**Kick-off: crop-spraying drone, 16 L class**

Our customer is a rental firm that hires spraying drones to farms by the day. Renters land hard, clip fence posts, let go of things while packing up and bring the machine back dirty. We will build 300 a year.

**Work**
- Carry 16 L (16 kg) of spray and fly loaded for 0.13 h at a mean draw of 4.1 kW.
- Spray at least 4 L/min at 3 bar through standard 110-02 flat-fan tips.
- Lift at least 1.6 times the take-off weight at full throttle, with the batteries down to 44.4 V.

**Fits**
- The firm already owns the batteries: hard-cased 22.2 V, 16 Ah, 25C packs, 75 x 192 x 65 mm and 2.0 kg each. The machine takes two in series, 44.4 V.
- Ready to fly, it must stand within a 2.7 m square pad.
- Packed, it must go into a van 1.2 m wide between the wheel arches, under a shelf at 0.75 m. One person packs it without tools.
- Two people lift it: at most 25 kg with batteries and an empty tank.

**Abuse**
- A 3 g landing on one side with a full tank.
- Stubble 60 mm high under the belly.
- Spray gear that strikes a post must survive.
- Nothing that is let go while packing may drop freely on a hand.
- Pesticide, fertiliser, sun and a daily wash with a hose.
- The depot has hand tools only. It must be able to change a motor without soldering.

**Money and shop**
Works cost should stay under €5,500 without batteries, with no more than €80,000 of tooling. We are a small drone assembler with a machine shop. We have no carbon laminating and will not set it up. Four fitters do all the assembly.

## Design

**How many rotors, and how large**

I start from the weight. I allow 21.2 kg dry, so take-off is 37.2 kg, or 365 N. The pad then sets the rotors. Six discs on a circle, with about 50 mm between tips, reach three blade lengths plus that gap from the centre. A 34 in propeller would reach 1,345 mm of the 1,350 available and leave no room for a landing error. I take 30 in propellers on an 814 mm radius: the tips pass 52 mm apart and the swept circle is 2,390 mm.

Ideal hover power for that disc area is about 2.7 kW, so the 4.1 kW budget asks for 66% from propeller, motor and controller together. The packs hold 710 Wh; three quarters of that at 4.1 kW gives 0.13 h.

Each pod is rated 150 N at 4,300 rpm on 48 V. With all six at full throttle the packs sag, and I estimate 115 N each at 44.4 V. Six then give 690 N, 1.9 times the weight. Four would sag the packs less. But even at a steady 44.4 V, where thrust falls with the square of the voltage to 128 N, they lift only 1.55 times a machine that is 3.4 kg lighter, and miss the target. Eight would add two outer arms of about 1.7 kg each, which takes the dry mass to 24.6 kg before their inner halves and wiring. Six it is.

Hover asks 61 N a rotor. Even if all 4.1 kW reached the six shafts, that is 2.4 N m at 2,740 rpm, against 3 N m rated. Scaled up to 150 N it is about 5.9 N m, inside the 6 N m peak. A direct-drive outrunner does this with no reducer. Its controller is an 80 A unit for at most 65 A; six times 65 is 390 A, just inside the packs' 400 A.

**An arm that thrust holds shut**

Arms that swing sideways would make the lock share the rotor's moment, 150 N x 422 mm = 63 N m, with the hinge on every flight. I fold them down instead, on a pin 24 mm below the arm's axis. Thrust then presses the joint faces together and the lock holds only the arm's own weight, about 6 N m, or three times that in a 3 g landing. An eccentric cam does that: it draws the joint shut by 0.02 mm a degree and locks itself, and a hand lever turns it.

Folding down sets the height. The outer arm reaches 471 mm past the pin, so with the arm axis at 545 mm the lamp hangs 50 mm off the floor. Folded rotors stand about 510 mm apart, so rigid 762 mm propellers would overlap or, turned upright, strike the floor. Each blade therefore swings on its own pin.

A released arm must not drop. Three disc springs squeeze friction washers in the hinge with 3,450 N: two faces, at 4.7 and 3.8 mm mean radius, and a friction of 0.28 give about 8.2 N m of drag. Lifting the arm again takes about 34 N at the motor.

The shop cannot laminate carbon, so the arms are 6061 aluminium. The outer tube is 35 x 1.5 mm. The inner arm is turned from thick tube, 46 mm at the hub and 35 mm at the fold, and bored in steps to keep the wall thin. Its worst section is where the taper ends: 150 N x 499 mm over 1,268 mm³ is 59 MPa.

**Hub, tank and legs in one stack**

Two 2 mm aluminium plates, 48 mm apart, hold each arm by two milled blocks 52 mm apart. Full thrust puts 150 x 730 / 52 = 2.1 kN on the outer block, about 1 kN on each of the two M4 screws that pull.

The tank could sit on top, but then every leak runs into the electronics. I hang it between the skid frames, with the packs on its roof and the pump in a bay at its front. Rotational moulding in HDPE suits 300 a year; a blow mould would eat the tooling money. Hole spacing scatters in such a moulding, so brackets, tray and pump have wide holes over blind threaded inserts, and no screw pierces the wall.

The legs lean 20 degrees. A 3 g landing on one side gives 547 N a leg. At the socket's mouth, 166 mm inboard of the skid, that is 91 N m on a 20 x 1.5 mm tube, or 242 MPa. 6061 yields at about 275 MPa, which leaves too little margin, so the legs are 7075.

**Keeping renters and spray out of trouble**

Six 02 tips pass 4.7 L/min at 3 bar; five would fall just short of 4. One hangs under each pod on a stalk, joined by a silicone boot that bends when it hits a post. A bought 5 L/min diaphragm pump draws through a filter and feeds them through a flow meter and a six-way manifold.

Each pod is a stack: extruded clamp, milled controller housing, lid, motor. Four M4 screws hold it. Water that enters through the open motor leaves by four 5 mm drains in the housing. The motor's leads end in a keyed plug under a small cover, so a motor comes off with hex keys.

The arm harness runs inside the tubes with two loose turns to pay out at the fold; the hose is tied underneath. Inside the hub, one heavy-copper board feeds all six arms. Each pack has a keyed anti-spark plug at the open front, and pulling either isolates the machine.

Money decides the rest. The red shells are vacuum-formed ASA, because injection tools that size would not pay at 300 a year. Injection moulds go to pieces that repeat on arms or legs: blades, lenses, plug covers, stalk mounts, tees and brace clamps.

**Putting it together**

Each arm is a bench job, complete with its pod. The fitter sets the arms by their dowels on the bottom plate, adds the top plate, lowers the board through its 132 mm opening, plugs in the arms and screws a bridge across the opening. Lower shell and leg frames follow. The tank, with pump, tray and brackets on it, slides in from behind, then come the cross brace, avionics, hoses, canopy and propellers. Packs and plugs go in last.

**Check against the brief**

- 16 L: to be tested by filling. The sections add up to about 16 L, with hardly any headspace.
- 0.13 h at 4.1 kW: to be tested in flight.
- Spray rate: to be tested. The tips pass 4.7 L/min at 3 bar, and the 5 L/min pump has little to spare for losses.
- Thrust: 1.9 times the weight by estimate; to be tested on sagging packs.
- Packs: met. Two lie side by side in the tray, in series: 152 x 192 mm with the pad between them, in 154 x 194 mm.
- Pad: met, 2.39 m of 2.7 m.
- Packed size: to be tested. Folded, with the blades turned up, the machine is about 1.04 m wide and 0.62 m high. But the rotors turn freely, and a blade that swung down would reach 381 mm below a shaft that hangs 99 mm off the floor. Six hook-and-loop straps, 20 x 600 mm, must therefore come in the box; they are not in the model yet. One goes by hand round each arm and its two blades, 145 mm from the shaft: 204 mm over the blades, 135 mm down each side and 37 mm under the arm make 511 mm, which leaves 89 mm to close it. It goes on before the arm is folded, or the free rotor could drop its blades on a hand, and it comes off before flight. Its grip is to be tested on a folded machine. The fold itself needs no tools.
- Mass: 21.2 kg by estimate; to be weighed.
- Stubble: met, 74 mm under the drain plug against 60 mm.
- One-sided 3 g landing: to be tested. The legs hold, with 242 MPa at the socket and 186 MPa across the brace pin's hole against a yield of about 500 MPa, but I have not shown it for the nylon tees or the plate round the sockets. Up to 547 N x 183 mm = 100 N m reaches that 2 mm plate at each socket. Both must be worked out before release, and the plate made thicker if it yields.
- Post strike: to be tested.
- Released arm: to be tested, dry and wet. Dry, the drag exceeds the arm's weight and should hold it. Wet, I expect a friction of about 0.2. Two springs would then give 3.9 N m, and the arm would reach its stop with about 1 J, which can catch a hand after any wash. Three give 5.9 N m, or 9.4 J over the whole fold, against the 7.2 J that the falling arm gives up, so it should halt on the way. The smaller friction face carries about 100 MPa, so its wear is part of the test.
- Chemicals, sun and washing: ASA, HDPE, anodised aluminium and drains serve this; to be tested.
- Motor change: met, no soldering.
- Cost and tooling: not costed. The formed shells, rotomoulded tank, extruded clamp and metal arms serve them, but I still have to price them against €5,500 and €80,000, and to set the assembly hours against four fitters and 300 machines a year.

One more weak spot is the arm's first bending mode, near 21 Hz by estimate. Hover turns at 46 Hz, so every spin-up passes through it. How far the arm then swings has to be calculated from the rotor's imbalance, and the controllers must be set never to idle near 1,260 rpm.

design.py (build123d, millimetres) builds the pieces and their assembly, and ends with product, the parts list, where each made piece names the folder of its shop programs. Its other words: bodies: what moves as one, the first standing still; joins: how the copies of a body hold; joints: a tree, each at 0 in the pose drawn; stops: copies that meet at the end of a range; followers: pushed along until they touch; cables: drawn only; order: each copy with the way it comes from, and how far; show: about six seconds of the product at work; carries: the load of its use; yearly: how many are made in a year; spec: the ratings, loads, sizes and flows of such a product; drives: what moves each axis; tools: tool points with their payload; balances: it walks, flies, swims or balances. Part 1 of 4:

FILE: design.py
"""Six-rotor crop sprayer of the 16 L class: folding arms, integrated motor pods, tank between two skid frames."""
from functools import cache
from math import copysign, cos, pi, radians, sin, sqrt, tan

from build123d import *


# ---------------------------------------------------------------- layout
ARMS = 6
ARM_STEP = 360 // ARMS
MOTOR_R = 814                      # centre to rotor shaft
FOLD_R = 392                       # centre to the joint face of a fold
ARM_Z = 545                        # from the floor to the arm axis
ROTOR_POSE = (25, 165, 110, 155, 90, 125)   # heading of each propeller
CLEAR = {3: 3.4, 4: 4.5, 5: 5.5}   # clearance holes, ISO 273
CLINCH = {3: 4.2, 4: 5.4}          # holes of self-clinching nuts
PIN_DRAFT = 0.6                    # degrees, on the core pins of mouldings
PITCH = {3: 0.5, 4: 0.7, 5: 0.8}   # coarse threads, ISO 261

# ---------------------------------------------------------------- hub: z from the arm axis
HUB_FLAT, HUB_SIDE = 156, 152      # centre to the port faces, and to the faces between them
SHELL_WALL, SHELL_EDGE = 2, 6
SEAM = 1.7                         # each rim stands this far from the plane of the arm axes
CANOPY_TOP, CREST_TOP, SHELL_FLOOR = 55, 74, -50
CANOPY_RINGS = ((5.5, -8), (8, 30), (22, 45), (48, CANOPY_TOP - SHELL_EDGE))      # inset and height, to the centre of the edge radius
SHELL_RINGS = ((5.5, 8), (8, -30), (22, SHELL_FLOOR + SHELL_EDGE))
CREST_FOOT = ((14, -100), (52, -25), (52, 78), (30, 104))                         # half outline of the raised crest
CREST_RIDGE = ((26, 0), (30, 74))
CREST_FOOT_Z = 44
PORT_D = 52
GROMMET_D, GROMMET_X, GROMMET_GROOVE, GROMMET_LIP = 58, 151, 5.5, 2
SEAL_T, SEAL_W, SEAL_INSET = 5, 5.1, -0.35                         # closed-cell foam, drawn free; the rims squeeze it by a third
PLATE_T, PLATE_Z = 2, 24
PLATE_INSET, PLATE_CORNER = 10, 6
DECK_OPENING, DECK_BRIDGE, BRIDGE_NOTCH = 132, (56, 156), 26       # the power board lifts out through the opening
BRIDGE_SCREWS = [(x, y) for x in (-20, 20) for y in (-71, 71)]
CANOPY_POSTS = [(x, y) for x in (-84, 84) for y in (-48, 48)]
SHELL_POSTS = [(-72, 0), (72, 0), (0, -112)]
POST_D = 4.2                       # hole of an M3 self-clinching standoff
CABLE_PORTS = [(0, 80), (0, -80)]
CABLE_PORT_D = 16
BOARD_FLAT, BOARD_T, BOARD_Z = 54, 3.2, -18
BOARD_POSTS = [(x, y) for x in (-45, 45) for y in (-26, 26)]
ARM_PLUG_R = 45                    # centre to the middle of an arm socket
ARM_PINS, ARM_PIN_D = ((3, 5.45), (3, -5.45)), 4.6                 # XT90
ARM_BUS_PINS, BUS_PIN_D = (-5, -2.8), 1                            # the signal pair of an arm socket
MAIN_LEAD_Y, MAIN_LEADS, MAIN_LEAD_D = -17, (13, -13), 8           # 6 AWG, plus and minus
LEAD_WINDOW = (42, 18)             # passes a battery plug
SMALL_CONNECTORS = [(22, 8), (0, -44)]                             # power module, pump controller
SMALL_PINS, SMALL_PIN_D = (2.5, -2.5), 2.2                         # XT30
BUS_CONNECTOR, BUS_PINS = (0, 44), (-1.25, 1.25)                   # JST XH
MANIFOLD_Y, MANIFOLD_SCREWS = 128, [(-8, -6.5), (8, -6.5)]         # behind the packs

# ---------------------------------------------------------------- arms
TUBE_D, TUBE_WALL = 35, 1.5
ROOT_D, ROOT_X, FLARE_X = 46, 78, (195, 315)
ROOT_SEAT_D, ROOT_BLOCKS, ROOT_BLOCK_T, ROOT_BLOCK_W = 44, (84, 136), 10, 54
ROOT_BORES = ((41, 215), (38, 248), (35, 280))                     # diameter and end of each step
ROOT_SCREW_Y, ROOT_TAP, ROOT_DOWEL_Y = 22, 11, 16.5
ROOT_SCREWS = [(x, y) for x in ROOT_BLOCKS for y in (-ROOT_SCREW_Y, ROOT_SCREW_Y)]
ROOT_DOWELS = [(x, ROOT_DOWEL_Y) for x in ROOT_BLOCKS]
DECK_DOWELS = [(side * ROOT_BLOCKS[1], side * ROOT_DOWEL_Y) for side in (1, -1)]
LOCATOR_D, LOCATOR_HOLE = 3, 3.2   # dowels that locate one piece on another, and their holes in laser-cut sheet
GLUE_GAP, SPRING_GAP, LEAD_IN = 0.2, 0.6, 0.5
TUBE_SEAT = TUBE_D + 0.3           # leaves a bond line round drawn tube at its largest
KNUCKLE, KNUCKLE_FLAT, KNUCKLE_FILLET = 41, 24, 6.5                # octagon round the joint
INNER_LENGTH, INNER_BLOCK, INNER_SEAT = 40, 18, 8
OUTER_LENGTH, OUTER_BLOCK, OUTER_SEAT = 52, 28, 20
CABLE_WAY, BUNG_LENGTH, BUNG_AT = 26, 8, (-18, 28)
SLEEVE_OUTSIDE = KNUCKLE - 0.4
PIN_D, PIN_Z, EYE_R, LUG_R, LUG_TAIL = 6, -24, 6, 8, 10
LUG_FOOT = PIN_Z - LUG_TAIL
PIN_NECK_D, PIN_PLAY, PIN_RELIEF = 9, 0.04, 7                      # the neck passes the near lug and presses on the eye
EYE_W, EYE_LENGTH, FORK_TOP, FORK_DEPTH, FORK_CORNER = 10, 16, -14.8, 6.8, 2.6
FRICTION_T, FORK_PLAY = 1, 0.3     # a friction washer lies on each side of the eye
EYE_FACE = EYE_W / 2 + FRICTION_T
DRAG_SPRING_T, DRAG_SPRING_DISH = 1, 0.05                          # disc spring 12.5 x 6.2 x 1 to DIN 2093, as fitted
NOTCH_Z, NOTCH_LENGTH = PIN_Z + LUG_R + 0.35, 15                   # room for the lugs; its roof meets their tails
TONGUE_Z, TONGUE_TOP, TONGUE_LENGTH = 22, 28, 23
CAM_X, CAM_D, CAM_PLAY, CAM_FLATS = 13, 8, 0.05, 6
COLLAR_D, COLLAR_H, LOBE_H = 11, 1.3, 5.7
LOBE_R, LOBE_THROW, LOBE_ANGLE = 6.5, 1.3, 220                     # the eccentric draws the joint 0.02 a degree and locks itself
LOBE_BACK, LOBE_HEEL, LOBE_BITE = -0.5, -4, 0.02                   # its two flats, and how far it presses into its shoulder
SHOULDER_ANGLE = 160               # from the cam's axis square to the face that it bears on
KEYHOLE_X, KEYHOLE_Y, KEY_SLOT_Y = (-8.1, 5.8), (-8.1, 6.3), -0.2  # from the cam's axis
LEVER_T, LEVER_Z, LEVER_BOSS, LEVER_W, LEVER_LENGTH, LEVER_SKEW = 4, TONGUE_TOP + SPRING_GAP, 16, 7, 44, 5
LEVER_STOP, DOWEL_D, DOWEL_LENGTH, FINGER_W = (-10, 8.4), 4, 10, 5  # from the cam's axis
CATCH_AT, CATCH_D, CATCH_LENGTH, CATCH_BALL, CATCH_RISE = (CAM_X - 24, -7.5), 6, 7, 5, 1.6   # the lever must press this ball in to open
INNER_SCREW_X, OUTER_SCREW_X, SOCKET_SCREW_HOLE = -13.5, 24, 3.1
FOLD_RANGE = 92

# ---------------------------------------------------------------- pod: x from the rotor shaft, z from the arm axis
CLAMP_X, CLAMP_D, CLAMP_BORE = (-52, 30), 40, TUBE_D + 0.2
SADDLE_W, SADDLE_Z, SADDLE_T, SADDLE_WEB = 57, 23, 4, 28
EAR_W, EAR_Z, SLIT = 10, -31, 2
PINCH_X, STALK_BOLT_X, PINCH_Z = (-44, -27), (-9, 9), -26
BAND_X, BAND_TOP = (-36, -18, 0), 4
TUBE_END = 22
POD_SCREWS = [(x, y) for x in (-20, 20) for y in (-24, 24)]
HOUSING_DOWELS = [(12, y) for y in (-24, 24)]                      # they locate lid and motor and take its torque
HARNESS_X, HARNESS_HOLE, POD_PIN_X, POD_PIN_D = -34, 25, 8, 4      # the lined hole passes an arm plug
HOUSING_X, HOUSING_H, HOUSING_CORNER = (-82, 40), 19, 5
HOUSING_WALL, HOUSING_END, HOUSING_FLOOR, POST_R = 3.5, 2.5, 2, 4.5
HOUSING_DRAINS, HOUSING_DRAIN_D = [(x, y) for x in (-74, 33) for y in (-21.5, 21.5)], 5   # water that comes down through the motor runs out below its plug
LID_SCREWS = [(-62, y) for y in (-23, 23)]
FIN_Z, FIN_GROOVE, FIN_DEPTH = (3.5, 7, 10.5, 14), 2, 1.5
LID_T, LID_HOLE, PHASE_X, PHASE_SLOT = 2, 20, -29, 15
LID_WINDOW_X, LID_WINDOW_W = (-76, -48), 34                        # over the motor's plug
COVER_X, COVER_W, COVER_H, COVER_WALL, COVER_DRAFT, COVER_EDGE = (-81, -46), 38, 11, 2, 8, 3
MOTOR_Z = SADDLE_Z + HOUSING_H + LID_T                             # underside of the motor; heights below count from it
BASE_D, BASE_RIM, BASE_RING_D, BASE_RING = 84, 2.5, 73, 6
BASE_VENTS, BASE_VENT_D = 4, 13
BEARING_D, BEARING_BORE, BEARING_W, BEARING_RING = 24, 12, 6, 15.8  # ball bearing 6901
SPACER_LENGTH, SPACER_BORE, LIP, LIP_D = 16, 21, 1.5, 20
SHAFT_SPACER_D, SHAFT_SPACER_BORE, SHAFT_END = 15, 12.1, 0.3        # the screw clamps both inner rings against the bell
TOWER_H = 2 * BEARING_W + SPACER_LENGTH
STATOR_D, STATOR_BORE, STATOR_H, STATOR_Z, STATOR_SLOTS = 81, 32, 20, 9, 36
STATOR_PLAY, SHOULDER_D, KEY_AT, KEY_D, KEY_LENGTH, KEY_Z = 0.06, 44, (13.5, 13.5), 3, 8, 4
MOTOR_D, MAGNET_BORE, IRON_BORE, RING_Z, RING_TOP = 88, 81.8, 85.6, 8, 31
BELL_TOP, BELL_ROOF, BELL_HUB_D, BELL_SPIGOT, BELL_RECESS_D = 39, 3, 34, 2, 82
BELL_NOSE_D = 15
BELL_WINDOWS, WINDOW_R, WINDOW_W, WINDOW_ARC = 6, 29, 14, 22
SHAFT_HEAD_D, SHAFT_HEAD, SHAFT_TAP = 16, 3, 13
PRESS, DOWEL_FIT, BEARING_FIT = 0.03, 0.02, 0.01                   # interference of pressed seats, dowels and bearing rings
HUB_SCREW_R = 12.5
PIVOT_R, PIVOT_D, PROP_HUB_W, PROP_HUB_T, PROP_BLOCK, CAP_PLATE_T = 30, 8, 32, 6.5, 27.2, 3
PIVOT_HEAD_D, PIVOT_HEAD, PIVOT_PLAY, PIVOT_TAP = 11, 1.5, 0.05, 10
BLADE_ROOT_T, BLADE_EYE_D, BLADE_SWING = 6.5, 32, 93
BLADE_BUSH_D, BLADE_SHIM = 12, 0.5
PROP_HUB_H = PROP_HUB_T + BLADE_SHIM + BLADE_ROOT_T + SPRING_GAP
# 30 x 12 in blade, 150 N at 4300 rpm: radius, chord, lead of the front edge, thickness, angle, thickness of the trailing edge
BLADE_ROWS = ((PIVOT_R, 31, 15.5, 5.7, 0, 5), (48, 31, 15.5, 5.7, 0, 5), (64, 33, 16, 5.9, 5, 4.2), (82, 44, 18, 6, 14, 2.2), (100, 60, 22, 5.4, 19.5, 0.9),
              (125, 68, 25, 4.6, 18.5, 0.9), (170, 64, 24, 4.2, 15, 0.9), (240, 52, 19, 3.6, 11.5, 0.9), (310, 38, 13, 2.8, 9, 0.9),
              (355, 28, 8, 2.2, 8, 0.9), (381, 15, 1, 1.6, 7.5, 0.9))
CAMBER = 0.03
LAMP_BOARD_D, LAMP_BOARD_T = 34.6, 1.6
LENS_D, LENS_LENGTH, LENS_WALL, LENS_EDGE = 37, 19, 2, 8

# ---------------------------------------------------------------- nozzle stalk: z from the arm axis
MOUNT_W, MOUNT_T, MOUNT_TOP, MOUNT_FLOOR, MOUNT_Z, SPIGOT = 30, 15, -21.5, -32, -35.5, 14
STALK_D, STALK_WALL, STALK_Z, STALK_LENGTH = 14, 1, -64, 82
BOOT_D, BOOT_LENGTH, BOOT_GRIP, BOOT_BORE = 20, 44, 0.4, 9
VALVE_Z, NOZZLE_CAP_Z, NOZZLE_TIP_Z, NOZZLE_INLET = -156, -171, -196, (-19, -138)

# ---------------------------------------------------------------- landing gear: lengths along a leg count from the skid's axis
SKID_X, SKID_LENGTH, SLEEVE_D, SLEEVE_LENGTH = 286, 440, 30, 143
LEG_D, LEG_WALL, LEG_Y, LEG_LEAN, LEG_LENGTH = 20, 1.5, 58, 20, 508
SKID_Z = SLEEVE_D / 2
LEG_RUN = (ARM_Z - PLATE_Z - PLATE_T - SKID_Z) / cos(radians(LEG_LEAN))
LEG_TOP_X = SKID_X - LEG_RUN * sin(radians(LEG_LEAN))
SOCKET_HEAD_D, SOCKET_HEAD, SOCKET_D, SOCKET_LENGTH, SOCKET_BOLT, LEG_BOLT_HOLE = 34, 18, 26, 50, 41, 4.1
SOCKET_SCREWS = [(x, y) for x in (-6, 9) for y in (-7, 7)]
LEG_SLOT = (LEG_TOP_X + 11, 41, 30)                                # middle, length and width of the opening in the shell
TEE_D, TEE_RUN, TEE_BRANCH, TEE_BOLT, TEE_BOSS_D, TEE_T = 26, 44, 42, 14.5, 9.5, 28
TEE_BORE, TEE_PIN_D = LEG_D + 0.2, 3   # a spring pin goes through each tee or clamp and its tube
BRACE_AT, CROSS_AT = 296, 128
BRACE_LENGTH = 2 * LEG_Y - LEG_D - 1
CROSS_D, CROSS_WALL, CROSS_FLAT, CROSS_END, DRAIN_D = 16, 1, 20, 8, 3
CLIP_LENGTH, CLIP_BOLT, CLIP_EAR, CLIP_T = 18, 25, 32, 10
CROSS_X = SKID_X - CROSS_AT * sin(radians(LEG_LEAN)) - CLIP_BOLT * cos(radians(LEG_LEAN))
CROSS_Y = LEG_Y + CLIP_T / 2 + CROSS_WALL
CROSS_Z = SKID_Z + CROSS_AT * cos(radians(LEG_LEAN)) - CLIP_BOLT * sin(radians(LEG_LEAN))
RADAR_X, RADAR_SEAT, RADAR_SCREWS = -62, -4, [(0, -14), (0, 14)]
RADAR_CLIP_Z = RADAR_SEAT + 0.5    # the clip's feet stand off the radar, so that its screws squeeze the brace

# ---------------------------------------------------------------- tank: in the frame of the whole machine
TANK_WALL, TANK_EDGE, TANK_BLEND, TANK_RIM = 3.2, 10, 4, 6
TANK_BOTTOM, TANK_TOP = 134, 359
# height, half width, front, rear, front and rear corner cuts; all to the centre of the edge radius
TANK_ROWS = ((TANK_BOTTOM + TANK_EDGE, 104, -56, 36, 22, 26), (233, 144, -197, 156, 58, 52), (308, 141, -156, 152, 46, 50), (TANK_TOP - TANK_EDGE, 118, -104, 130, 26, 26))
SUMP = (94, -112, -14, 112)        # width, front, rear, floor
LEDGE_X, LEDGE_W, LEDGE_Z = 122, 120, 262
PUMP_WALL, PUMP_LEAN, PUMP_BAY = (-96, 150), 10, (108, 54)         # place of the pump's wall; width and height of its bay
PUMP_SCREWS = [(x, y) for x in (-31, 31) for y in (-18, 26)]
PUMP_FOOT_T = 3                    # M4 screws in the feet's 5.5 holes leave room for the tank's shrinkage
NECK_D, NECK_TOP, NECK_LEAN, NECK_LENGTH, NECK_BEND = 106, (242, 380), 13, 64, 62
NECK_HOLE, RING_FOOT, RING_H, FILLER_THREAD = 80, 3, 16, (100, 3)
CAP_D, CAP_H, CAP_ROOF, CAP_EDGE = 112, 17, 3, 2
GASKET_BORE, GASKET_D, GASKET_T, GASKET_SQUEEZE = 88, 101, 3, 0.9   # foam, sprung into the cap behind its thread
CAP_FLUTES, FLUTE_D, FLUTE_DEPTH, FLUTE_Z = 12, 10, 1.5, 5
OUTLET_Y, OUTLET_D, PROBE_AT, PROBE_D = -55, 20, (68, -20), 12
BREATHER_Y, BUSH_HOLE, BUSH_FLANGE = 116, 16, 2                    # the breather lets the air out above the neck
INSERT_D, INSERT_LENGTH = {4: 8, 5: 9}, {4: 10, 5: 12}             # M4 and M5 inserts in blind pockets; the wall closes round them
BRACKET_T, BRACKET_W, BRACKET_TOP, BRACKET_TOE = 4, 104, 326, 126
BRACKET_SCREWS = [(138, y) for y in (-32, 32)]
BRACKET_HOLE, TRAY_HOLE = 6.5, 8   # wide holes for M5 leave room for the tank's shrinkage
TRAY_WASHER, PUMP_WASHER = (5.3, 15, 2), (4.3, 9, 0.8)             # DIN 7349 M5 and ISO 7089 M4
STRAP_W, STRAP_T, STRAP_SLOT, STRAP_SLOT_CORNER, STRAP_SLOT_AT = 25, 1.2, (27, 4), 1, 319
PAD, PAD_T, PAD_CORNER = (32, 46), 2, 3
PACK = (75, 192, 65)               # one 6-cell 16 Ah pack
PACKS_HALF = PACK[0] + PAD_T / 2
TRAY_T, TRAY_RIM, TRAY_EAR, TRAY_PLAY = 1.5, 12, 24, 1
MAT, MAT_T, MAT_CORNER = (146, 186), 1.5, 6
PACK_Z = TANK_TOP + TRAY_T + MAT_T
TRAY_SCREWS = [(x, y) for x in (-90, 90) for y in (-62, 62)]
MAST_R, MAST_D, MAST_WALL, MAST_Z, MAST_LENGTH, WHIP_R = 272, 10, 1, 23, 42, 226
MAST_CLAMP_W, MAST_CLAMP_WALL = 20, 3.5


# ================================================================ sketches and bodies that several pieces use
CUT = Mode.SUBTRACT
FLIP = Rot(180, 0, 0)
TO_X, FROM_X, TO_Y, FROM_Y = Rot(0, 90, 0), Rot(0, -90, 0), Rot(-90, 0, 0), Rot(90, 0, 0)   # z turned to +x, -x, +y and -y


def spots(points, z=0, turn=Location()):
    return [Pos(x, y, z) * turn for x, y in points]


def level(z):
    return Plane.XY.offset(z)


def across(x):
    """Square to X: sketch coordinates are y and z."""
    return Plane.YZ.offset(x)


def beside(y):
    """Square to Y and facing -y: sketch coordinates are x and z."""
    return Plane.XZ.offset(-y)


def polar(r, angle):
    return r * cos(radians(angle)), r * sin(radians(angle))


def mirrored(half):
    """A closed outline from its right half."""
    return [*half, *((-x, y) for x, y in reversed(half))]


def outline(points, plane=Plane.XZ, corner=0):
    with BuildSketch(plane) as sketch:
        Polygon(*points, align=None)
        if corner:
            fillet(sketch.vertices(), corner)
    return sketch.sketch


def discs(d, spots=((0, 0),), plane=Plane.XY):
    with BuildSketch(plane) as sketch:
        with Locations(*spots):
            Circle(d / 2)
    return sketch.sketch


def panel(xs, ys, plane=Plane.XY, corner=0):
    return outline([(xs[0], ys[0]), (xs[1], ys[0]), (xs[1], ys[1]), (xs[0], ys[1])], plane, corner)


def both(size):
    return -size / 2, size / 2


def pointed(d, depth):
    """Half section of a blind hole that ends in a 118 degree drill point, its mouth at the origin."""
    return [(0, 0), (d / 2, 0), (d / 2, -depth), (0, -depth - 0.3 * d)]


def lathed(points):
    """A body of revolution about Z from (radius, height) points."""
    with BuildPart() as body:
        revolve(outline(points), Axis.Z)
    return body.part


def lead_in(d, size=LEAD_IN):
    """The cone that chamfers the mouth of a hole; z points out of the hole."""
    return lathed([(0, 0), (d / 2 + size, 0), (d / 2, -size), (0, -size)])


def tube(d, wall, length):
    with BuildPart() as body:
        extrude(discs(d), length)
        extrude(discs(d - 2 * wall), length, mode=CUT)
    return body.part


def faceted(corners, radius):
    """Flat facets with rounded edges, standing `radius` outside the given corners."""
    with BuildPart() as body:
        ConvexPolyhedron(corners)
        offset(amount=radius, kind=Kind.ARC)
    return body.part


def hub_half_flat(inset):
    return (HUB_SIDE - inset - (HUB_FLAT - inset) * cos(radians(30))) / sin(radians(30))


def hub_outline(inset):
    """The hub's twelve corners, set in from the rim."""
    corners = [Vector(HUB_FLAT - inset, side * hub_half_flat(inset)).rotate(Axis.Z, k * ARM_STEP) for k in range(ARMS) for side in (-1, 1)]
    return [(c.X, c.Y) for c in corners]


def round_the_hub(spots):
    """The same spots on every arm."""
    turned = [Vector(*spot).rotate(Axis.Z, k * ARM_STEP) for k in range(ARMS) for spot in spots]
    return [(p.X, p.Y) for p in turned]


# ================================================================ hub
@cache
def canopy_body(wall=0):
    crest = [(x, y, z) for half, z in ((CREST_FOOT, CREST_FOOT_Z), (CREST_RIDGE, CREST_TOP - SHELL_EDGE)) for x, y in mirrored(half)]
    with BuildPart() as body:
        add(faceted([(x, y, z) for inset, z in CANOPY_RINGS for x, y in hub_outline(inset)], SHELL_EDGE - wall))
        add(faceted(crest, SHELL_EDGE - wall))
    return body.part


@cache
def shell_body(wall=0):
    return faceted([(x, y, z) for inset, z in SHELL_RINGS for x, y in hub_outline(inset)], SHELL_EDGE - wall)


def arm_ports():
    with BuildPart() as ports:
        for k in range(ARMS):
            extrude(discs(PORT_D, plane=across(HUB_FLAT - 15)).rotate(Axis.Z, k * ARM_STEP), 20)
    return ports.part


def make_canopy():
    with BuildPart() as canopy:
        add(canopy_body())
        add(canopy_body(SHELL_WALL), mode=CUT)
        split(bisect_by=level(SEAM), keep=Keep.TOP)
        add(arm_ports(), mode=CUT)
        extrude(discs(CLEAR[3], CANOPY_POSTS), CREST_TOP, mode=CUT)
    return canopy.part


def leg_slots():
    middle, length, width = LEG_SLOT
    with BuildSketch() as slots:
        with GridLocations(2 * middle, 2 * LEG_Y, 2, 2):
            SlotOverall(length, width)
    return slots.sketch


def lead_window(grow=0):
    with BuildSketch() as window:
        with Locations((0, MAIN_LEAD_Y)):
            SlotOverall(*(size + 2 * grow for size in LEAD_WINDOW))
    return window.sketch


def shell_screws():
    return SHELL_POSTS + [(x, MANIFOLD_Y + y) for x, y in MANIFOLD_SCREWS]


def make_lower_shell():
    """Its openings face down and drain it."""
    with BuildPart() as shell:
        add(shell_body())
        add(shell_body(SHELL_WALL), mode=CUT)
        split(bisect_by=level(-SEAM), keep=Keep.BOTTOM)
        add(arm_ports(), mode=CUT)
        for openings in (leg_slots(), lead_window(), discs(CABLE_PORT_D, CABLE_PORTS), discs(CLEAR[3], shell_screws())):
            extrude(openings, SHELL_FLOOR - 1, mode=CUT)
    return shell.part


def seal_outline():
    """One sixth of the rim, from one arm's grommet to the next."""
    def edge(inset):
        start = Vector(HUB_FLAT - inset, PORT_D / 2)
        corner = Vector(HUB_FLAT - inset, hub_half_flat(inset))
        far = [Vector(p.X, -p.Y).rotate(Axis.Z, ARM_STEP) for p in (corner, start)]
        return [(p.X, p.Y) for p in (start, corner, *far)]
    return edge(SEAL_INSET) + edge(SEAL_INSET + SEAL_W)[::-1]


def make_rim_seal():
    with BuildPart() as seal:
        extrude(outline(seal_outline(), Plane.XY), SEAL_T)
    return seal.part


def leg_screws():
    return [(sx * (LEG_TOP_X + x), sy * LEG_Y + y) for sx in (-1, 1) for sy in (-1, 1) for x, y in SOCKET_SCREWS]


def make_bottom_plate():
    with BuildPart() as plate:
        extrude(outline(hub_outline(PLATE_INSET), Plane.XY, PLATE_CORNER), PLATE_T)
        for openings in (discs(CLEAR[4], round_the_hub(ROOT_SCREWS) + leg_screws()), discs(LOCATOR_HOLE, round_the_hub(ROOT_DOWELS)),
                         discs(POST_D, BOARD_POSTS + shell_screws()), discs(CABLE_PORT_D, CABLE_PORTS), lead_window()):
            extrude(openings, PLATE_T, mode=CUT)
    return plate.part


def make_top_plate():
    with BuildPart() as plate:
        extrude(outline(hub_outline(PLATE_INSET), Plane.XY, PLATE_CORNER), PLATE_T)
        for openings in (discs(DECK_OPENING), discs(CLEAR[4], round_the_hub(ROOT_SCREWS)), discs(LOCATOR_HOLE, DECK_DOWELS), discs(POST_D, CANOPY_POSTS),
                         discs(CLINCH[3], BRIDGE_SCREWS), discs(CABLE_PORT_D, CABLE_PORTS), discs(30, [polar(119, a) for a in (30, 150, 210, 330)])):
            extrude(openings, PLATE_T, mode=CUT)
    return plate.part


def make_deck_bridge():
    """Spans the opening of the top plate and carries the flight controller."""
    with BuildPart() as bridge:
        with BuildSketch() as flat:
            Rectangle(*DECK_BRIDGE)
            with Locations(*CABLE_PORTS):
                Circle(BRIDGE_NOTCH / 2, mode=CUT)
            fillet(flat.vertices(), 3)
        extrude(amount=PLATE_T)
        extrude(discs(CLEAR[3], BRIDGE_SCREWS), PLATE_T, mode=CUT)
    return bridge.part


def board_outline():
    return [polar(BOARD_FLAT / cos(radians(30)), 30 + k * ARM_STEP) for k in range(ARMS)]


def make_power_board():
    with BuildPart() as board:
        extrude(outline(board_outline(), Plane.XY), BOARD_T)
        for holes in (discs(3.2, BOARD_POSTS), discs(MAIN_LEAD_D, [(x, MAIN_LEAD_Y) for x in MAIN_LEADS]),
                      discs(ARM_PIN_D, round_the_hub([(ARM_PLUG_R + x, y) for x, y in ARM_PINS])),
                      discs(SMALL_PIN_D, [(x + pin, y) for x, y in SMALL_CONNECTORS for pin in SMALL_PINS]),
                      discs(BUS_PIN_D, round_the_hub([(ARM_PLUG_R + x, 0) for x in ARM_BUS_PINS])),
                      discs(BUS_PIN_D, [(BUS_CONNECTOR[0], BUS_CONNECTOR[1] + pin) for pin in BUS_PINS])):
            extrude(holes, BOARD_T, mode=CUT)
    return board.part


# ================================================================ arm and fold
def arm_radius(x):
    """Outside radius of the inner arm at x from the centre."""
    share = min(max((x - FLARE_X[0]) / (FLARE_X[1] - FLARE_X[0]), 0), 1)
    return (ROOT_D + share * (TUBE_D - ROOT_D)) / 2


ARM_TIP, ROOT_SHOULDER = FOLD_R - INNER_SEAT, ROOT_BLOCKS[1] + ROOT_BLOCK_T / 2
TUBE_BORE = TUBE_D - 2 * TUBE_WALL


def arm_outside():
    """From the root to the tip: the seat of the root blocks, their shoulder and the flare."""
    seat, tip = ROOT_SEAT_D / 2, TUBE_D / 2
    return [(seat - LEAD_IN, ROOT_X), (seat, ROOT_X + LEAD_IN), (seat, ROOT_SHOULDER), *((arm_radius(x), x) for x in (ROOT_SHOULDER, *FLARE_X)),
            (tip, ARM_TIP - LEAD_IN), (tip - LEAD_IN, ARM_TIP)]


def make_inner_arm():
    """Along Z, which counts from the centre of the hub."""
    with BuildPart() as arm:
        revolve(outline([(TUBE_BORE / 2, ROOT_X), *arm_outside(), (TUBE_BORE / 2, ARM_TIP)]), Axis.Z)
        for d, end in ROOT_BORES:
            extrude(discs(d), end, mode=CUT)
        extrude(discs(SOCKET_SCREW_HOLE, [(0, x) for x in (*ROOT_BLOCKS, FOLD_R + INNER_SCREW_X)], beside(0)), ROOT_D, mode=CUT)
    return arm.part


ROOT_BLOCK_BORE = ROOT_SEAT_D + GLUE_GAP


def root_block_outline(plane=Plane.XY):
    return panel(both(ROOT_BLOCK_W), both(2 * PLATE_Z), plane, 1.5)


def make_root_block():
    """Bonded round the root of an arm and screwed to both hub plates; origin on the arm's axis."""
    with BuildPart() as block:
        extrude(root_block_outline(across(0)), ROOT_BLOCK_T / 2, both=True)
        extrude(discs(ROOT_BLOCK_BORE, plane=across(0)), ROOT_BLOCK_T, both=True, mode=CUT)
        with Locations(across(ROOT_BLOCK_T / 2)):
            add(lead_in(ROOT_BLOCK_BORE, 0.3), mode=CUT)
        with Locations(Location(), FLIP), Locations((0, -ROOT_SCREW_Y, PLATE_Z), (0, ROOT_SCREW_Y, PLATE_Z)):
            add(lathed(pointed(4, ROOT_TAP)), mode=CUT)
        extrude(discs(LOCATOR_D - DOWEL_FIT, [(0, ROOT_DOWEL_Y)]), PLATE_Z, both=True, mode=CUT)
        extrude(discs(3, plane=beside(0)), ROOT_BLOCK_W, mode=CUT)
    return block.part


def knuckle(top, bottom, plane=Plane.XY):
    """The octagon round the joint, with a rib that rises to `top` and one that falls to `bottom`."""
    a, b = KNUCKLE / 2, KNUCKLE_FLAT / 2
    half = [(b, bottom)] * (bottom < -a) + [(b, -a), (a, -b), (a, b), (b, a)] + [(b, top)] * (top > a)
    with BuildSketch(plane) as sketch:
        Polygon(*mirrored(half), align=None)
        roots = [v for v in sketch.vertices() if abs(abs(v.Y) - a) < 0.01 and bottom < v.Y < top]
        fillet(roots, KNUCKLE_FILLET)
    return sketch.sketch


def socket_bore(mouth, seat):
    """Tube seat with its lead-in, and the cable way beyond it."""
    r, way = TUBE_SEAT / 2, copysign(1, seat - mouth)
    return outline([(mouth, 0), (mouth, r + LEAD_IN), (mouth + LEAD_IN * way, r), (seat, r), (seat, CABLE_WAY / 2), (0, CABLE_WAY / 2), (0, 0)], Plane.XY)


def fork_slot(plane=Plane.XY):
    return panel((-EYE_FACE - FORK_PLAY, EYE_FACE), (PIN_Z - 3 * LUG_R, FORK_TOP), plane, FORK_CORNER)


def pin_reliefs(plane=Plane.XY):
    """Flats beside the lugs for the pin's springs and nut."""
    with BuildSketch() as reliefs:
        for side in (-1, 1):
            add(panel(sorted((side * KNUCKLE_FLAT / 2, side * KNUCKLE)), (PIN_Z - LUG_R, FORK_TOP), corner=FORK_CORNER))
    return plane * reliefs.sketch


def lug_notches():
    with BuildSketch() as notches:
        for side in (-1, 1):
            add(panel((-2 * EYE_R, NOTCH_LENGTH), sorted((side * EYE_W / 2, side * KNUCKLE / 2)), corner=FORK_CORNER))
    return notches.sketch


DOWEL_AT = (CAM_X + LEVER_STOP[0], LEVER_STOP[1])


def make_inner_socket():
    """Origin on the arm's axis, in the joint face."""
    with BuildPart() as socket:
        extrude(discs(SLEEVE_OUTSIDE, plane=across(-INNER_LENGTH)), INNER_LENGTH - INNER_BLOCK)
        extrude(knuckle(TONGUE_TOP, LUG_FOOT, across(-INNER_BLOCK)), INNER_BLOCK)
        extrude(panel(both(KNUCKLE_FLAT), (TONGUE_Z, TONGUE_TOP), across(0)), TONGUE_LENGTH)
        with BuildSketch(beside(0)):  # the square tails of the lugs stop the fold
            with Locations((0, PIN_Z)):
                Circle(LUG_R)
                Rectangle(LUG_R, LUG_TAIL, align=(Align.MIN, Align.MAX))
        extrude(amount=KNUCKLE_FLAT / 2, both=True)
        extrude(fork_slot(across(-FORK_DEPTH)), FORK_DEPTH + LUG_R, mode=CUT)
        extrude(pin_reliefs(across(0)), -PIN_RELIEF, mode=CUT)
        revolve(socket_bore(-INNER_LENGTH, -INNER_SEAT), Axis.X, mode=CUT)
        extrude(discs(PIN_D, [(0, PIN_Z)], beside(0)), KNUCKLE, both=True, mode=CUT)
        extrude(discs(PIN_NECK_D, [(0, PIN_Z)], beside(0)), KNUCKLE, mode=CUT)
        extrude(discs(CAM_D, [(CAM_X, 0)]), TONGUE_TOP, mode=CUT)
        extrude(discs(DOWEL_D - DOWEL_FIT, [DOWEL_AT]), TONGUE_TOP, mode=CUT)
        with Locations((*CATCH_AT, TONGUE_TOP)):
            add(lathed(pointed(CATCH_D, CATCH_LENGTH + 1)), mode=CUT)
        with Locations(beside(-KNUCKLE_FLAT / 2)), Locations((0, PIN_Z)):
            add(lead_in(PIN_NECK_D), mode=CUT)
        extrude(discs(3, [(INNER_SCREW_X, 0)], beside(0)), KNUCKLE, mode=CUT)
    return socket.part


SHOULDER_AT = LOBE_R + LOBE_THROW * cos(radians(LOBE_ANGLE - SHOULDER_ANGLE)) - LOBE_BITE
KEY_SLOT_Z = TONGUE_Z - COLLAR_H - LOBE_H - 0.5


def shoulder_spot(y):
    """On the face that the cam bears on, from the cam's axis."""
    return (SHOULDER_AT - y * sin(radians(SHOULDER_ANGLE))) / cos(radians(SHOULDER_ANGLE)), y


def keyhole():
    """The room that the cam turns in."""
    (left, right), (front, back) = KEYHOLE_X, KEYHOLE_Y
    with BuildSketch() as sketch:
        with Locations((CAM_X, 0)):
            Polygon((left, front), (right, front), (right, back), shoulder_spot(back), shoulder_spot(KEY_SLOT_Y - FORK_CORNER), align=None)
        fillet(sketch.vertices().filter_by(lambda v: abs(v.Y) > back - 0.1), FORK_CORNER)
    return sketch.sketch


def key_slot():
    """The opened cam leaves by this way, beside the shoulder."""
    return panel((-EYE_R, CAM_X), (KEYHOLE_Y[0], KEY_SLOT_Y), corner=FORK_CORNER)


def octagon(plane):
    a, b = KNUCKLE / 2, KNUCKLE_FLAT / 2
    return outline(mirrored([(b, -a), (a, -b), (a, b), (b, a)]), plane)


def make_outer_socket():
    """Origin on the arm's axis, in the joint face."""
    with BuildPart() as socket:
        extrude(octagon(across(0)), OUTER_BLOCK)
        extrude(discs(SLEEVE_OUTSIDE, plane=across(OUTER_BLOCK)), OUTER_LENGTH - OUTER_BLOCK)
        extrude(panel((0, EYE_LENGTH), (PIN_Z - EYE_R, -KNUCKLE / 2), beside(0)), EYE_W / 2, both=True)
        extrude(discs(2 * EYE_R, [(0, PIN_Z)], beside(0)), EYE_W / 2, both=True)
        extrude(lug_notches().moved(Pos(0, 0, NOTCH_Z)), -LUG_R, mode=CUT)
        revolve(socket_bore(OUTER_LENGTH, OUTER_SEAT), Axis.X, mode=CUT)
        extrude(discs(PIN_D, [(0, PIN_Z)], beside(0)), KNUCKLE, both=True, mode=CUT)
        with Locations(beside(-EYE_W / 2)), Locations((0, PIN_Z)):
            add(lead_in(PIN_D, 0.3), mode=CUT)
        extrude(keyhole(), KNUCKLE, mode=CUT)
        extrude(key_slot().moved(Pos(0, 0, KEY_SLOT_Z)), KNUCKLE, mode=CUT)
        extrude(discs(3, [(OUTER_SCREW_X, 0)], beside(0)), KNUCKLE, mode=CUT)
    return socket.part


# Along the hinge pin, from its shoulder. Its nut and three nested disc springs squeeze the eye with 3450 N; the drag, 8.2 N m dry and about 5.9 wet, halts a dropped arm.
PIN_SPRINGS = EYE_FACE + KNUCKLE_FLAT / 2
PIN_WASHER = PIN_SPRINGS + 3 * DRAG_SPRING_T + DRAG_SPRING_DISH
PIN_NECK, PIN_LENGTH, PIN_FLATS, PIN_FLATS_LENGTH = 9, 30, 6, 2.8
PIN_THREAD, PIN_GROOVE = 5, (3.8, PIN_SPRINGS + 2.7, 1.5)          # diameter, start and width of the thread's relief


def pin_profile():
    neck, shank, end, (groove, start, width) = (PIN_NECK_D - PIN_PLAY) / 2, (PIN_D - PIN_PLAY) / 2, PIN_THREAD / 2, PIN_GROOVE
    return [(0, -PIN_NECK), (neck, -PIN_NECK), (neck, 0), (shank, 0), (shank, start), (groove / 2, start), (groove / 2, start + width), (end, start + width),
            (end, PIN_LENGTH - LEAD_IN), (end - LEAD_IN, PIN_LENGTH), (0, PIN_LENGTH)]


def make_hinge_pin():
    with BuildPart() as pin:
        revolve(outline(pin_profile()), Axis.Z)
        for side in (-1, 1):
            extrude(panel(sorted((side * PIN_FLATS / 2, side * PIN_NECK_D)), both(PIN_NECK_D), level(-PIN_NECK)), PIN_FLATS_LENGTH, mode=CUT)
    return pin.part


CAM_SHOULDER = LEVER_Z - TONGUE_Z
CAM_TOP = CAM_SHOULDER + LEVER_T - 0.2
CAM_TAP = 9


def cam_profile():
    """Collar and shank."""
    collar, shank = COLLAR_D / 2, (CAM_D - CAM_PLAY) / 2
    return [(0, -COLLAR_H), (collar, -COLLAR_H), (collar, 0), (shank, 0), (shank, CAM_TOP - 0.3), (shank - 0.3, CAM_TOP), (0, CAM_TOP)]


def cam_lobe():
    with BuildSketch(level(-COLLAR_H)) as lobe:
        with Locations(polar(LOBE_THROW, LOBE_ANGLE)):
            Circle(LOBE_R)
        with Locations((LOBE_BACK, LOBE_HEEL)):
            Rectangle(2 * LOBE_R, 2 * LOBE_R, align=(Align.MAX, Align.MIN), mode=Mode.INTERSECT)
    return lobe.sketch


def make_lock_cam():
    """Origin under the tongue. A quarter turn takes its lobe off the shoulder and in line with the slot."""
    with BuildPart() as cam:
        revolve(outline(cam_profile()), Axis.Z)
        extrude(cam_lobe(), -LOBE_H)
        for side in (-1, 1):
            extrude(panel(sorted((side * CAM_FLATS / 2, side * CAM_D)), both(CAM_D), level(CAM_SHOULDER)), LEVER_T, mode=CUT)
        revolve(outline([(r, CAM_TOP + z) for r, z in pointed(4, CAM_TAP)]), Axis.Z, mode=CUT)
    return cam.part


def make_lock_lever():
    reach, side = -LEVER_STOP[0], LEVER_STOP[1] + DOWEL_D / 2 + 0.02
    with BuildPart() as lever:
        with BuildSketch():
            Circle(LEVER_BOSS / 2)
            Rectangle(LEVER_LENGTH, LEVER_W, rotation=-LEVER_SKEW, align=(Align.MAX, Align.CENTER))
            with Locations(polar(4 - LEVER_LENGTH, -LEVER_SKEW)):
                SlotOverall(18, LEVER_W + 5, rotation=-LEVER_SKEW)
            Polygon((0, 1 - LEVER_BOSS / 2), (side + FINGER_W, -1), (side + FINGER_W, reach - 2), (side + FINGER_W / 2, reach + 2),
                    (side, reach + 2), (side, 6), (0, 6), align=None)  # the finger meets the dowel when open
        extrude(amount=LEVER_T)
        with BuildSketch():
            Circle(CAM_D / 2 + 0.05)
            Rectangle(CAM_FLATS + 0.2, LEVER_BOSS, mode=Mode.INTERSECT)
        extrude(amount=LEVER_T, mode=CUT)
    return lever.part


OUTER_TUBE_X = FOLD_R + OUTER_SEAT - MOTOR_R


def make_outer_tube():
    """Origin on the rotor's axis."""
    with BuildPart() as arm:
        add(tube(TUBE_D, TUBE_WALL, TUBE_END - OUTER_TUBE_X).moved(across(OUTER_TUBE_X).location))
        extrude(discs(SOCKET_SCREW_HOLE, [(FOLD_R + OUTER_SCREW_X - MOTOR_R, 0)], beside(0)), TUBE_D, mode=CUT)
        extrude(discs(POD_PIN_D + 0.1, [(POD_PIN_X, 0)]), TUBE_D, mode=CUT)
        extrude(discs(HARNESS_HOLE, [(HARNESS_X, 0)]), TUBE_D, mode=CUT)
    return arm.part


# ================================================================ pod
def clamp_section(plane=Plane.XY):
    with BuildSketch(plane) as section:
        Circle(CLAMP_D / 2)
        with Locations((0, SADDLE_Z)):
            Rectangle(SADDLE_W, SADDLE_T, align=(Align.CENTER, Align.MAX))
            Rectangle(SADDLE_WEB, SADDLE_Z, align=(Align.CENTER, Align.MAX))
        Rectangle(EAR_W, -EAR_Z, align=(Align.CENTER, Align.MAX))
        fillet(section.vertices(), 0.6)
        Circle(CLAMP_BORE / 2, mode=CUT)
    return section.sketch


def make_pod_clamp():
    length = CLAMP_X[1] - CLAMP_X[0]
    with BuildPart() as clamp:
        extrude(clamp_section(across(CLAMP_X[0])), length)
        with Locations(Pos(CLAMP_X[0], 0, 0) * FROM_X):
            add(lead_in(CLAMP_BORE), mode=CUT)
        extrude(panel(both(SLIT), (EAR_Z, 0), across(CLAMP_X[0])), length, mode=CUT)
        for x in BAND_X:  # each band grips by its own bolt
            extrude(panel(both(SADDLE_W), (EAR_Z, BAND_TOP), across(x)), SLIT / 2, both=True, mode=CUT)
        extrude(discs(CLEAR[3], [(x, PINCH_Z) for x in PINCH_X + STALK_BOLT_X], beside(0)), EAR_W, both=True, mode=CUT)
        for holes in (discs(CLEAR[4], POD_SCREWS), discs(HARNESS_HOLE, [(HARNESS_X, 0)]), discs(POD_PIN_D - DOWEL_FIT, [(POD_PIN_X, 0)])):
            extrude(holes, SADDLE_Z, mode=CUT)
    return clamp.part


def housing_outline():
    return panel(HOUSING_X, both(SADDLE_W), corner=HOUSING_CORNER)


def housing_pocket():
    inside = SADDLE_W / 2 - HOUSING_WALL
    with BuildSketch() as pocket:
        add(panel((HOUSING_X[0] + HOUSING_END, HOUSING_X[1] - HOUSING_END), (-inside, inside)))
        with Locations(*POD_SCREWS[:2], *LID_SCREWS):
            Circle(POST_R, mode=CUT)
        for (dowel_x, y), (screw_x, _) in zip(HOUSING_DOWELS, POD_SCREWS[2:]):
            with Locations(((dowel_x + screw_x) / 2, y)):
                SlotCenterToCenter(screw_x - dowel_x, 2 * POST_R, mode=CUT)
        fillet(pocket.vertices(), 4.2)
    return pocket.sketch


LID_TAP = 10


def make_controller_housing():
    """Origin on the rotor's axis, in the face that lies on the clamp."""
    with BuildPart() as housing:
        extrude(housing_outline(), HOUSING_H)
        extrude(housing_pocket().moved(Pos(0, 0, HOUSING_FLOOR)), HOUSING_H, mode=CUT)
        for side in (-1, 1):
            for z in FIN_Z:
                groove = sorted((side * (SADDLE_W / 2 - FIN_DEPTH), side * SADDLE_W))
                extrude(panel(HOUSING_X, groove, level(z)), FIN_GROOVE, mode=CUT)
        extrude(discs(CLEAR[4], POD_SCREWS), HOUSING_H, mode=CUT)
        extrude(discs(LOCATOR_D - DOWEL_FIT, HOUSING_DOWELS), HOUSING_H, mode=CUT)
        for holes in (discs(HARNESS_HOLE, [(HARNESS_X, 0)]), discs(POD_PIN_D + 0.1, [(POD_PIN_X, 0)]), discs(HOUSING_DRAIN_D, HOUSING_DRAINS)):
            extrude(holes, HOUSING_FLOOR, mode=CUT)
        with Locations(*((x, y, HOUSING_H) for x, y in LID_SCREWS)):
            add(lathed(pointed(3, LID_TAP)), mode=CUT)
    return housing.part


def make_housing_lid():
    """The motor's plug and its leads drop through the window."""
    window = panel(LID_WINDOW_X, both(LID_WINDOW_W), corner=4) + panel((LID_WINDOW_X[0], PHASE_X + PHASE_SLOT / 2), both(PHASE_SLOT), corner=6)
    with BuildPart() as lid:
        extrude(housing_outline(), LID_T)
        for holes in (discs(CLEAR[4], POD_SCREWS), discs(CLEAR[3], LID_SCREWS), discs(LOCATOR_HOLE, HOUSING_DOWELS), discs(LID_HOLE), window):
            extrude(holes, LID_T, mode=CUT)
    return lid.part


def cover_hump(wall=0):
    with BuildPart() as hump:
        extrude(panel((COVER_X[0] + wall, COVER_X[1] - wall), both(COVER_W - 2 * wall), corner=7 - wall), COVER_H - wall, taper=COVER_DRAFT)
        fillet(hump.edges().group_by(Axis.Z)[-1], COVER_EDGE - wall)
    return hump.part


def make_plug_cover():
    """Stands on the inboard end of the lid; its flange closes up to the motor."""
    with BuildPart() as cover:
        with BuildSketch():
            add(housing_outline())
            add(panel((HOUSING_X[0], 4 - BASE_D / 2), both(SADDLE_W)), mode=Mode.INTERSECT)
            Circle(BASE_D / 2 + 0.3, mode=CUT)
        extrude(amount=COVER_WALL)
        add(cover_hump())
        add(cover_hump(COVER_WALL), mode=CUT)
        extrude(discs(CLEAR[3], LID_SCREWS), COVER_WALL, mode=CUT)
    return cover.part


def base_outside():
    """From the top of the tower down to the rim."""
    seat, top = (STATOR_BORE - STATOR_PLAY) / 2, TOWER_H + LIP
    return [(seat - 0.5, top), (seat, top - 0.5), (seat, STATOR_Z), (SHOULDER_D / 2, STATOR_Z), (SHOULDER_D / 2, BASE_RING), (BASE_RING_D / 2, BASE_RING),
            (BASE_RING_D / 2 + 2, BASE_RIM), (BASE_D / 2, BASE_RIM), (BASE_D / 2, 0)]


def base_inside():
    """From the mouth of the bearing seat up to the lip."""
    seat = (BEARING_D - BEARING_FIT) / 2
    return [(seat + 0.5, 0), (seat, 0.5), (seat, TOWER_H), (LIP_D / 2, TOWER_H), (LIP_D / 2, TOWER_H + LIP)]


def base_vents():
    return [polar(-PHASE_X, k * 360 / BASE_VENTS) for k in range(BASE_VENTS)]


def make_motor_base():
    with BuildPart() as base:
        revolve(outline(base_outside() + base_inside()), Axis.Z)
        extrude(discs(4, POD_SCREWS), BASE_RING, mode=CUT)
        extrude(discs(BASE_VENT_D, base_vents()), BASE_RING, mode=CUT)
        extrude(discs(KEY_D - DOWEL_FIT, [KEY_AT]), STATOR_Z, mode=CUT)
        extrude(discs(LOCATOR_D + 0.1, HOUSING_DOWELS), BASE_RING, mode=CUT)
        with Locations(*spots(HOUSING_DOWELS, 0, FLIP)):
            add(lead_in(LOCATOR_D + 0.1), mode=CUT)
    return base.part


SPACER_D = BEARING_D - 0.1


def make_bearing_spacer():
    return tube(SPACER_D, (SPACER_D - SPACER_BORE) / 2, SPACER_LENGTH)


def make_shaft_spacer():
    return tube(SHAFT_SPACER_D, (SHAFT_SPACER_D - SHAFT_SPACER_BORE) / 2, SPACER_LENGTH)


def bell_outside():
    """From the nose that bears on the upper bearing, out and up to the top."""
    nose, spigot, seat = BELL_NOSE_D / 2, (IRON_BORE - 0.06) / 2, RING_TOP - BELL_SPIGOT
    return [(nose, TOWER_H), (nose, seat), (spigot - 0.4, seat), (spigot, seat + 0.4), (spigot, RING_TOP), (MOTOR_D / 2, RING_TOP),
            (MOTOR_D / 2, BELL_TOP - 2.5), (MOTOR_D / 2 - 2.5, BELL_TOP)]

def bell_windows():
    with BuildSketch() as windows:
        for k in range(BELL_WINDOWS):
            SlotArc(Edge.make_circle(WINDOW_R, start_angle=-WINDOW_ARC / 2, end_angle=WINDOW_ARC / 2), WINDOW_W, rotation=30 + k * 360 / BELL_WINDOWS)
    return windows.sketch


HUB_SCREWS = [polar(HUB_SCREW_R, 45 + 90 * k) for k in range(4)]
BELL_HUB_Z = TOWER_H + LIP + 1.5   # clear of the tower


def make_motor_bell():
    """Heights count from the underside of the motor."""
    with BuildPart() as bell:
        revolve(outline([(BEARING_BORE / 2, TOWER_H), *bell_outside(), (BEARING_BORE / 2 + 0.4, BELL_TOP), (BEARING_BORE / 2, BELL_TOP - 0.4)]), Axis.Z)
        recess = [(BELL_NOSE_D / 2, TOWER_H), (BELL_NOSE_D / 2, BELL_HUB_Z), (BELL_HUB_D / 2, BELL_HUB_Z), (BELL_HUB_D / 2, BELL_TOP - BELL_ROOF),
                  (BELL_RECESS_D / 2, BELL_TOP - BELL_ROOF), (BELL_RECESS_D / 2, TOWER_H)]
        revolve(outline(recess), Axis.Z, mode=CUT)
        extrude(bell_windows(), BELL_TOP, mode=CUT)
        extrude(discs(3, HUB_SCREWS), BELL_TOP, mode=CUT)
    return bell.part


def shaft_profile():
    """From the lower end up to the head, which centres the propeller hub."""
    journal, seat, head, top = (BEARING_BORE + BEARING_FIT) / 2, (BEARING_BORE + PRESS) / 2, (SHAFT_HEAD_D - 0.04) / 2, BELL_TOP + SHAFT_HEAD
    return [(journal - 0.5, SHAFT_END), (journal, SHAFT_END + 0.5), (journal, TOWER_H), (seat, TOWER_H + 0.5), (seat, BELL_TOP), (head, BELL_TOP), (head, top - 0.5), (head - 0.5, top)]


def make_motor_shaft():
    with BuildPart() as shaft:
        revolve(outline([(0, SHAFT_END), *shaft_profile(), (0, BELL_TOP + SHAFT_HEAD)]), Axis.Z)
        revolve(outline([(r, SHAFT_END - z) for r, z in pointed(5, SHAFT_TAP)]), Axis.Z, mode=CUT)
    return shaft.part


PIVOTS = [(PIVOT_R, 0), (-PIVOT_R, 0)]


def prop_outline(width=PROP_HUB_W):
    with BuildSketch() as sketch:
        SlotCenterToCenter(2 * PIVOT_R - 4, width)
    return sketch.sketch


PIVOT_RECESS_D, PIVOT_TOP = PIVOT_HEAD_D + 0.5, PROP_HUB_H + CAP_PLATE_T


def make_propeller_hub():
    with BuildPart() as hub:
        extrude(prop_outline(), PROP_HUB_T)
        extrude(panel(both(PROP_BLOCK), both(PROP_HUB_W)), PROP_HUB_H)   # its faces stop the blades
        for holes in (discs(SHAFT_HEAD_D), discs(CLEAR[3], HUB_SCREWS), discs(PIVOT_D, PIVOTS)):
            extrude(holes, PROP_HUB_H, mode=CUT)
        extrude(discs(PIVOT_RECESS_D, PIVOTS), PIVOT_HEAD, mode=CUT)
    return hub.part


def pivot_profile():
    """From the top, which the cap plate locates, down to the head in the hub."""
    journal, seat, head = (PIVOT_D - PIVOT_PLAY) / 2, (PIVOT_D + PRESS) / 2, PIVOT_HEAD_D / 2
    return [(journal - LEAD_IN, PIVOT_TOP), (journal, PIVOT_TOP - LEAD_IN), (journal, PROP_HUB_T + 0.4), (seat, PROP_HUB_T), (seat, PIVOT_HEAD), (head, PIVOT_HEAD), (head, 0.1)]


def make_blade_pin():
    """Carries a blade in double shear; heights count from the underside of the hub."""
    with BuildPart() as pin:
        revolve(outline([(0, PIVOT_TOP), *pivot_profile(), (0, 0.1)]), Axis.Z)
        revolve(outline([(r, PIVOT_TOP + z) for r, z in pointed(4, PIVOT_TAP)]), Axis.Z, mode=CUT)
    return pin.part


def cap_plate_blank():
    with BuildPart() as plate:
        extrude(prop_outline(), CAP_PLATE_T)
        for holes in (discs(SHAFT_HEAD_D - 4), discs(CLEAR[3], HUB_SCREWS)):
            extrude(holes, CAP_PLATE_T, mode=CUT)
    return plate.part


def make_cap_plate():
    with BuildPart() as plate:
        add(cap_plate_blank())
        extrude(discs(PIVOT_D, PIVOTS), CAP_PLATE_T, mode=CUT)
    return plate.part


def blade_height(row, s):
    """Height of the camber line at the share s of the chord."""
    _, chord, lead, _, angle, _ = row
    return (lead - s * chord) * tan(radians(angle)) + 4 * CAMBER * min(angle / 5, 1) * chord * s * (1 - s)


def blade_rows(count=55):
    """Rows at even steps, on a smooth curve through the listed ones."""
    rows, out = BLADE_ROWS, []
    rates = [[(q - p) / (b[0] - a[0]) for p, q in zip(a, b)] for a, b in zip(rows, rows[1:])]
    slopes = [rates[0], *([2 * p * q / (p + q) if p * q > 0 else 0 for p, q in zip(a, b)] for a, b in zip(rates, rates[1:])), rates[-1]]
    for i in range(count):
        radius = rows[0][0] + (rows[-1][0] - rows[0][0]) * i / (count - 1)
        k = max(j for j in range(len(rates)) if rows[j][0] <= radius)
        h = rows[k + 1][0] - rows[k][0]
        t = (radius - rows[k][0]) / h
        out.append([(1 + 2 * t) * (1 - t) ** 2 * a + t * (1 - t) ** 2 * h * p + t * t * (3 - 2 * t) * b + t * t * (t - 1) * h * q
                    for a, b, p, q in zip(rows[k], rows[k + 1], slopes[k], slopes[k + 1])])
    return out


def blade_face(row, side):
    """Upper (1) or lower (-1) line of an airfoil, from its front edge at +y to the trailing edge; x counts from the pivot."""
    radius, chord, lead, thick, _, tail = row

    def point(s):
        half = 1.3 * (thick - 0.35 * tail) * sqrt(s) * (1 - s) + tail / 2 * s
        return Vector(radius - PIVOT_R, lead - s * chord, blade_height(row, s) + side * half)
    return Edge.make_spline([point((k / 6) ** 2) for k in range(7)], parameters=list(range(7)))


def blade_section(row):
    upper, lower = blade_face(row, 1), blade_face(row, -1)
    return Wire([upper, Edge.make_line(upper @ 1, lower @ 1), lower])


def blade_eye():
    """Its rim is crowned, for draft to both sides."""
    r, z = BLADE_EYE_D / 2, BLADE_ROOT_T / 2
    with BuildPart() as eye:
        with BuildSketch(Plane.XZ):
            with BuildLine():
                Polyline((r - 0.4, z), (0, z), (0, -z), (r - 0.4, -z))
                ThreePointArc((r - 0.4, -z), (r, 0), (r - 0.4, z))
            make_face()
        revolve(axis=Axis.Z)
    return eye.part


@cache
def make_blade_ccw():
    """Origin on the pivot, round which it is moulded on a bush."""
    with BuildPart() as blade:
        add(Solid.make_loft([blade_section(row) for row in blade_rows()]))
        add(blade_eye())
        extrude(discs(BLADE_BUSH_D), BLADE_ROOT_T, both=True, mode=CUT)
    return blade.part


def make_blade_cw():
    with BuildPart() as blade:
        add(mirror(make_blade_ccw(), Plane.XZ, mode=Mode.PRIVATE))
    return blade.part


def make_lamp_board():
    with BuildPart() as board:
        extrude(discs(LAMP_BOARD_D), LAMP_BOARD_T)
    return board.part


LENS_SKIRT = CLAMP_X[1] - TUBE_END - LAMP_BOARD_T


def lens_room():
    """Inside of the lens, from the end of its skirt."""
    r, top = TUBE_D / 2 - LENS_WALL, LENS_LENGTH - LENS_WALL
    with BuildPart() as room:
        revolve(outline([(0, -LENS_SKIRT), (r + 0.1, -LENS_SKIRT), (r - 1.2, top), (0, top)]), Axis.Z)
        fillet(room.edges().sort_by(Axis.Z)[-1], LENS_EDGE - LENS_WALL)
    return room.part


def make_lamp_lens():
    """Origin in the end face of the pod clamp."""
    with BuildPart() as lens:
        revolve(outline([(0, -LENS_SKIRT), (CLAMP_BORE / 2 - 0.13, -LENS_SKIRT), (CLAMP_BORE / 2 - 0.05, 0), (LENS_D / 2, 0), (LENS_D / 2 - 2.2, LENS_LENGTH), (0, LENS_LENGTH)]), Axis.Z)
        fillet(lens.edges().sort_by(Axis.Z)[-1], LENS_EDGE)
        add(lens_room(), mode=CUT)
    return lens.part


# ================================================================ nozzle stalk
def mount_gap():
    """Between the cheeks that straddle the ears of the pod clamp."""
    with BuildPart() as gap:
        extrude(outline(mirrored([(EAR_W / 2, MOUNT_FLOOR), (EAR_W / 2 + 0.1, MOUNT_TOP)]), across(0)), MOUNT_W, both=True)
    return gap.part


def mount_core():
    return lathed([(0, MOUNT_Z - SPIGOT), (4.3, MOUNT_Z - SPIGOT), (4.1, MOUNT_Z), (0, MOUNT_Z)])


def make_stalk_mount():
    with BuildPart() as mount:
        extrude(panel(both(MOUNT_W), (MOUNT_Z, MOUNT_TOP), beside(0), 3), MOUNT_T / 2, both=True, taper=1)
        r, end = STALK_D / 2, MOUNT_Z - SPIGOT
        revolve(outline([(0, end), (r - 0.8, end), (r, end + 2), (r, MOUNT_Z + 1), (0, MOUNT_Z + 1)]), Axis.Z)
        add(mount_gap(), mode=CUT)
        add(mount_core(), mode=CUT)
        extrude(discs(CLEAR[3], [(x, PINCH_Z) for x in STALK_BOLT_X], beside(0)), MOUNT_T, both=True, mode=CUT)
    return mount.part


def boot_bore():
    """Half section of the passage through the boot: two seats and the neck between them."""
    r, upper, lower = (STALK_D - BOOT_GRIP) / 2, -SPIGOT, STALK_Z - MOUNT_Z
    return [(r, -BOOT_LENGTH), (r, lower), (BOOT_BORE / 2, lower), (BOOT_BORE / 2, upper), (r, upper), (r, 0)]


def make_stalk_boot():
    """The silicone length that bends when a nozzle strikes something; origin at its top."""
    with BuildPart() as boot:
        revolve(outline([(BOOT_D / 2, 0), (BOOT_D / 2, -BOOT_LENGTH), *boot_bore()]), Axis.Z)
    return boot.part


def make_stalk():
    return tube(STALK_D, STALK_WALL, STALK_LENGTH)


# ================================================================ landing gear
def socket_outside():
    """From the mouth up to the head; the origin lies where the leg's axis meets the bottom plate."""
    return [(SOCKET_D / 2 - 0.5, -SOCKET_LENGTH), (SOCKET_D / 2, 0.5 - SOCKET_LENGTH), (SOCKET_D / 2, -SOCKET_HEAD - 2), (SOCKET_HEAD_D / 2, 2 - SOCKET_HEAD), (SOCKET_HEAD_D / 2, 7)]


def socket_inside():
    r = (LEG_D + GLUE_GAP) / 2
    return [(r + 0.5, -SOCKET_LENGTH), (r, 0.5 - SOCKET_LENGTH), (r, -SOCKET_HEAD)]


SOCKET_FACE = Plane(Rot(0, LEG_LEAN, 0))   # the face that lies on the plate
SOCKET_TAP = 10
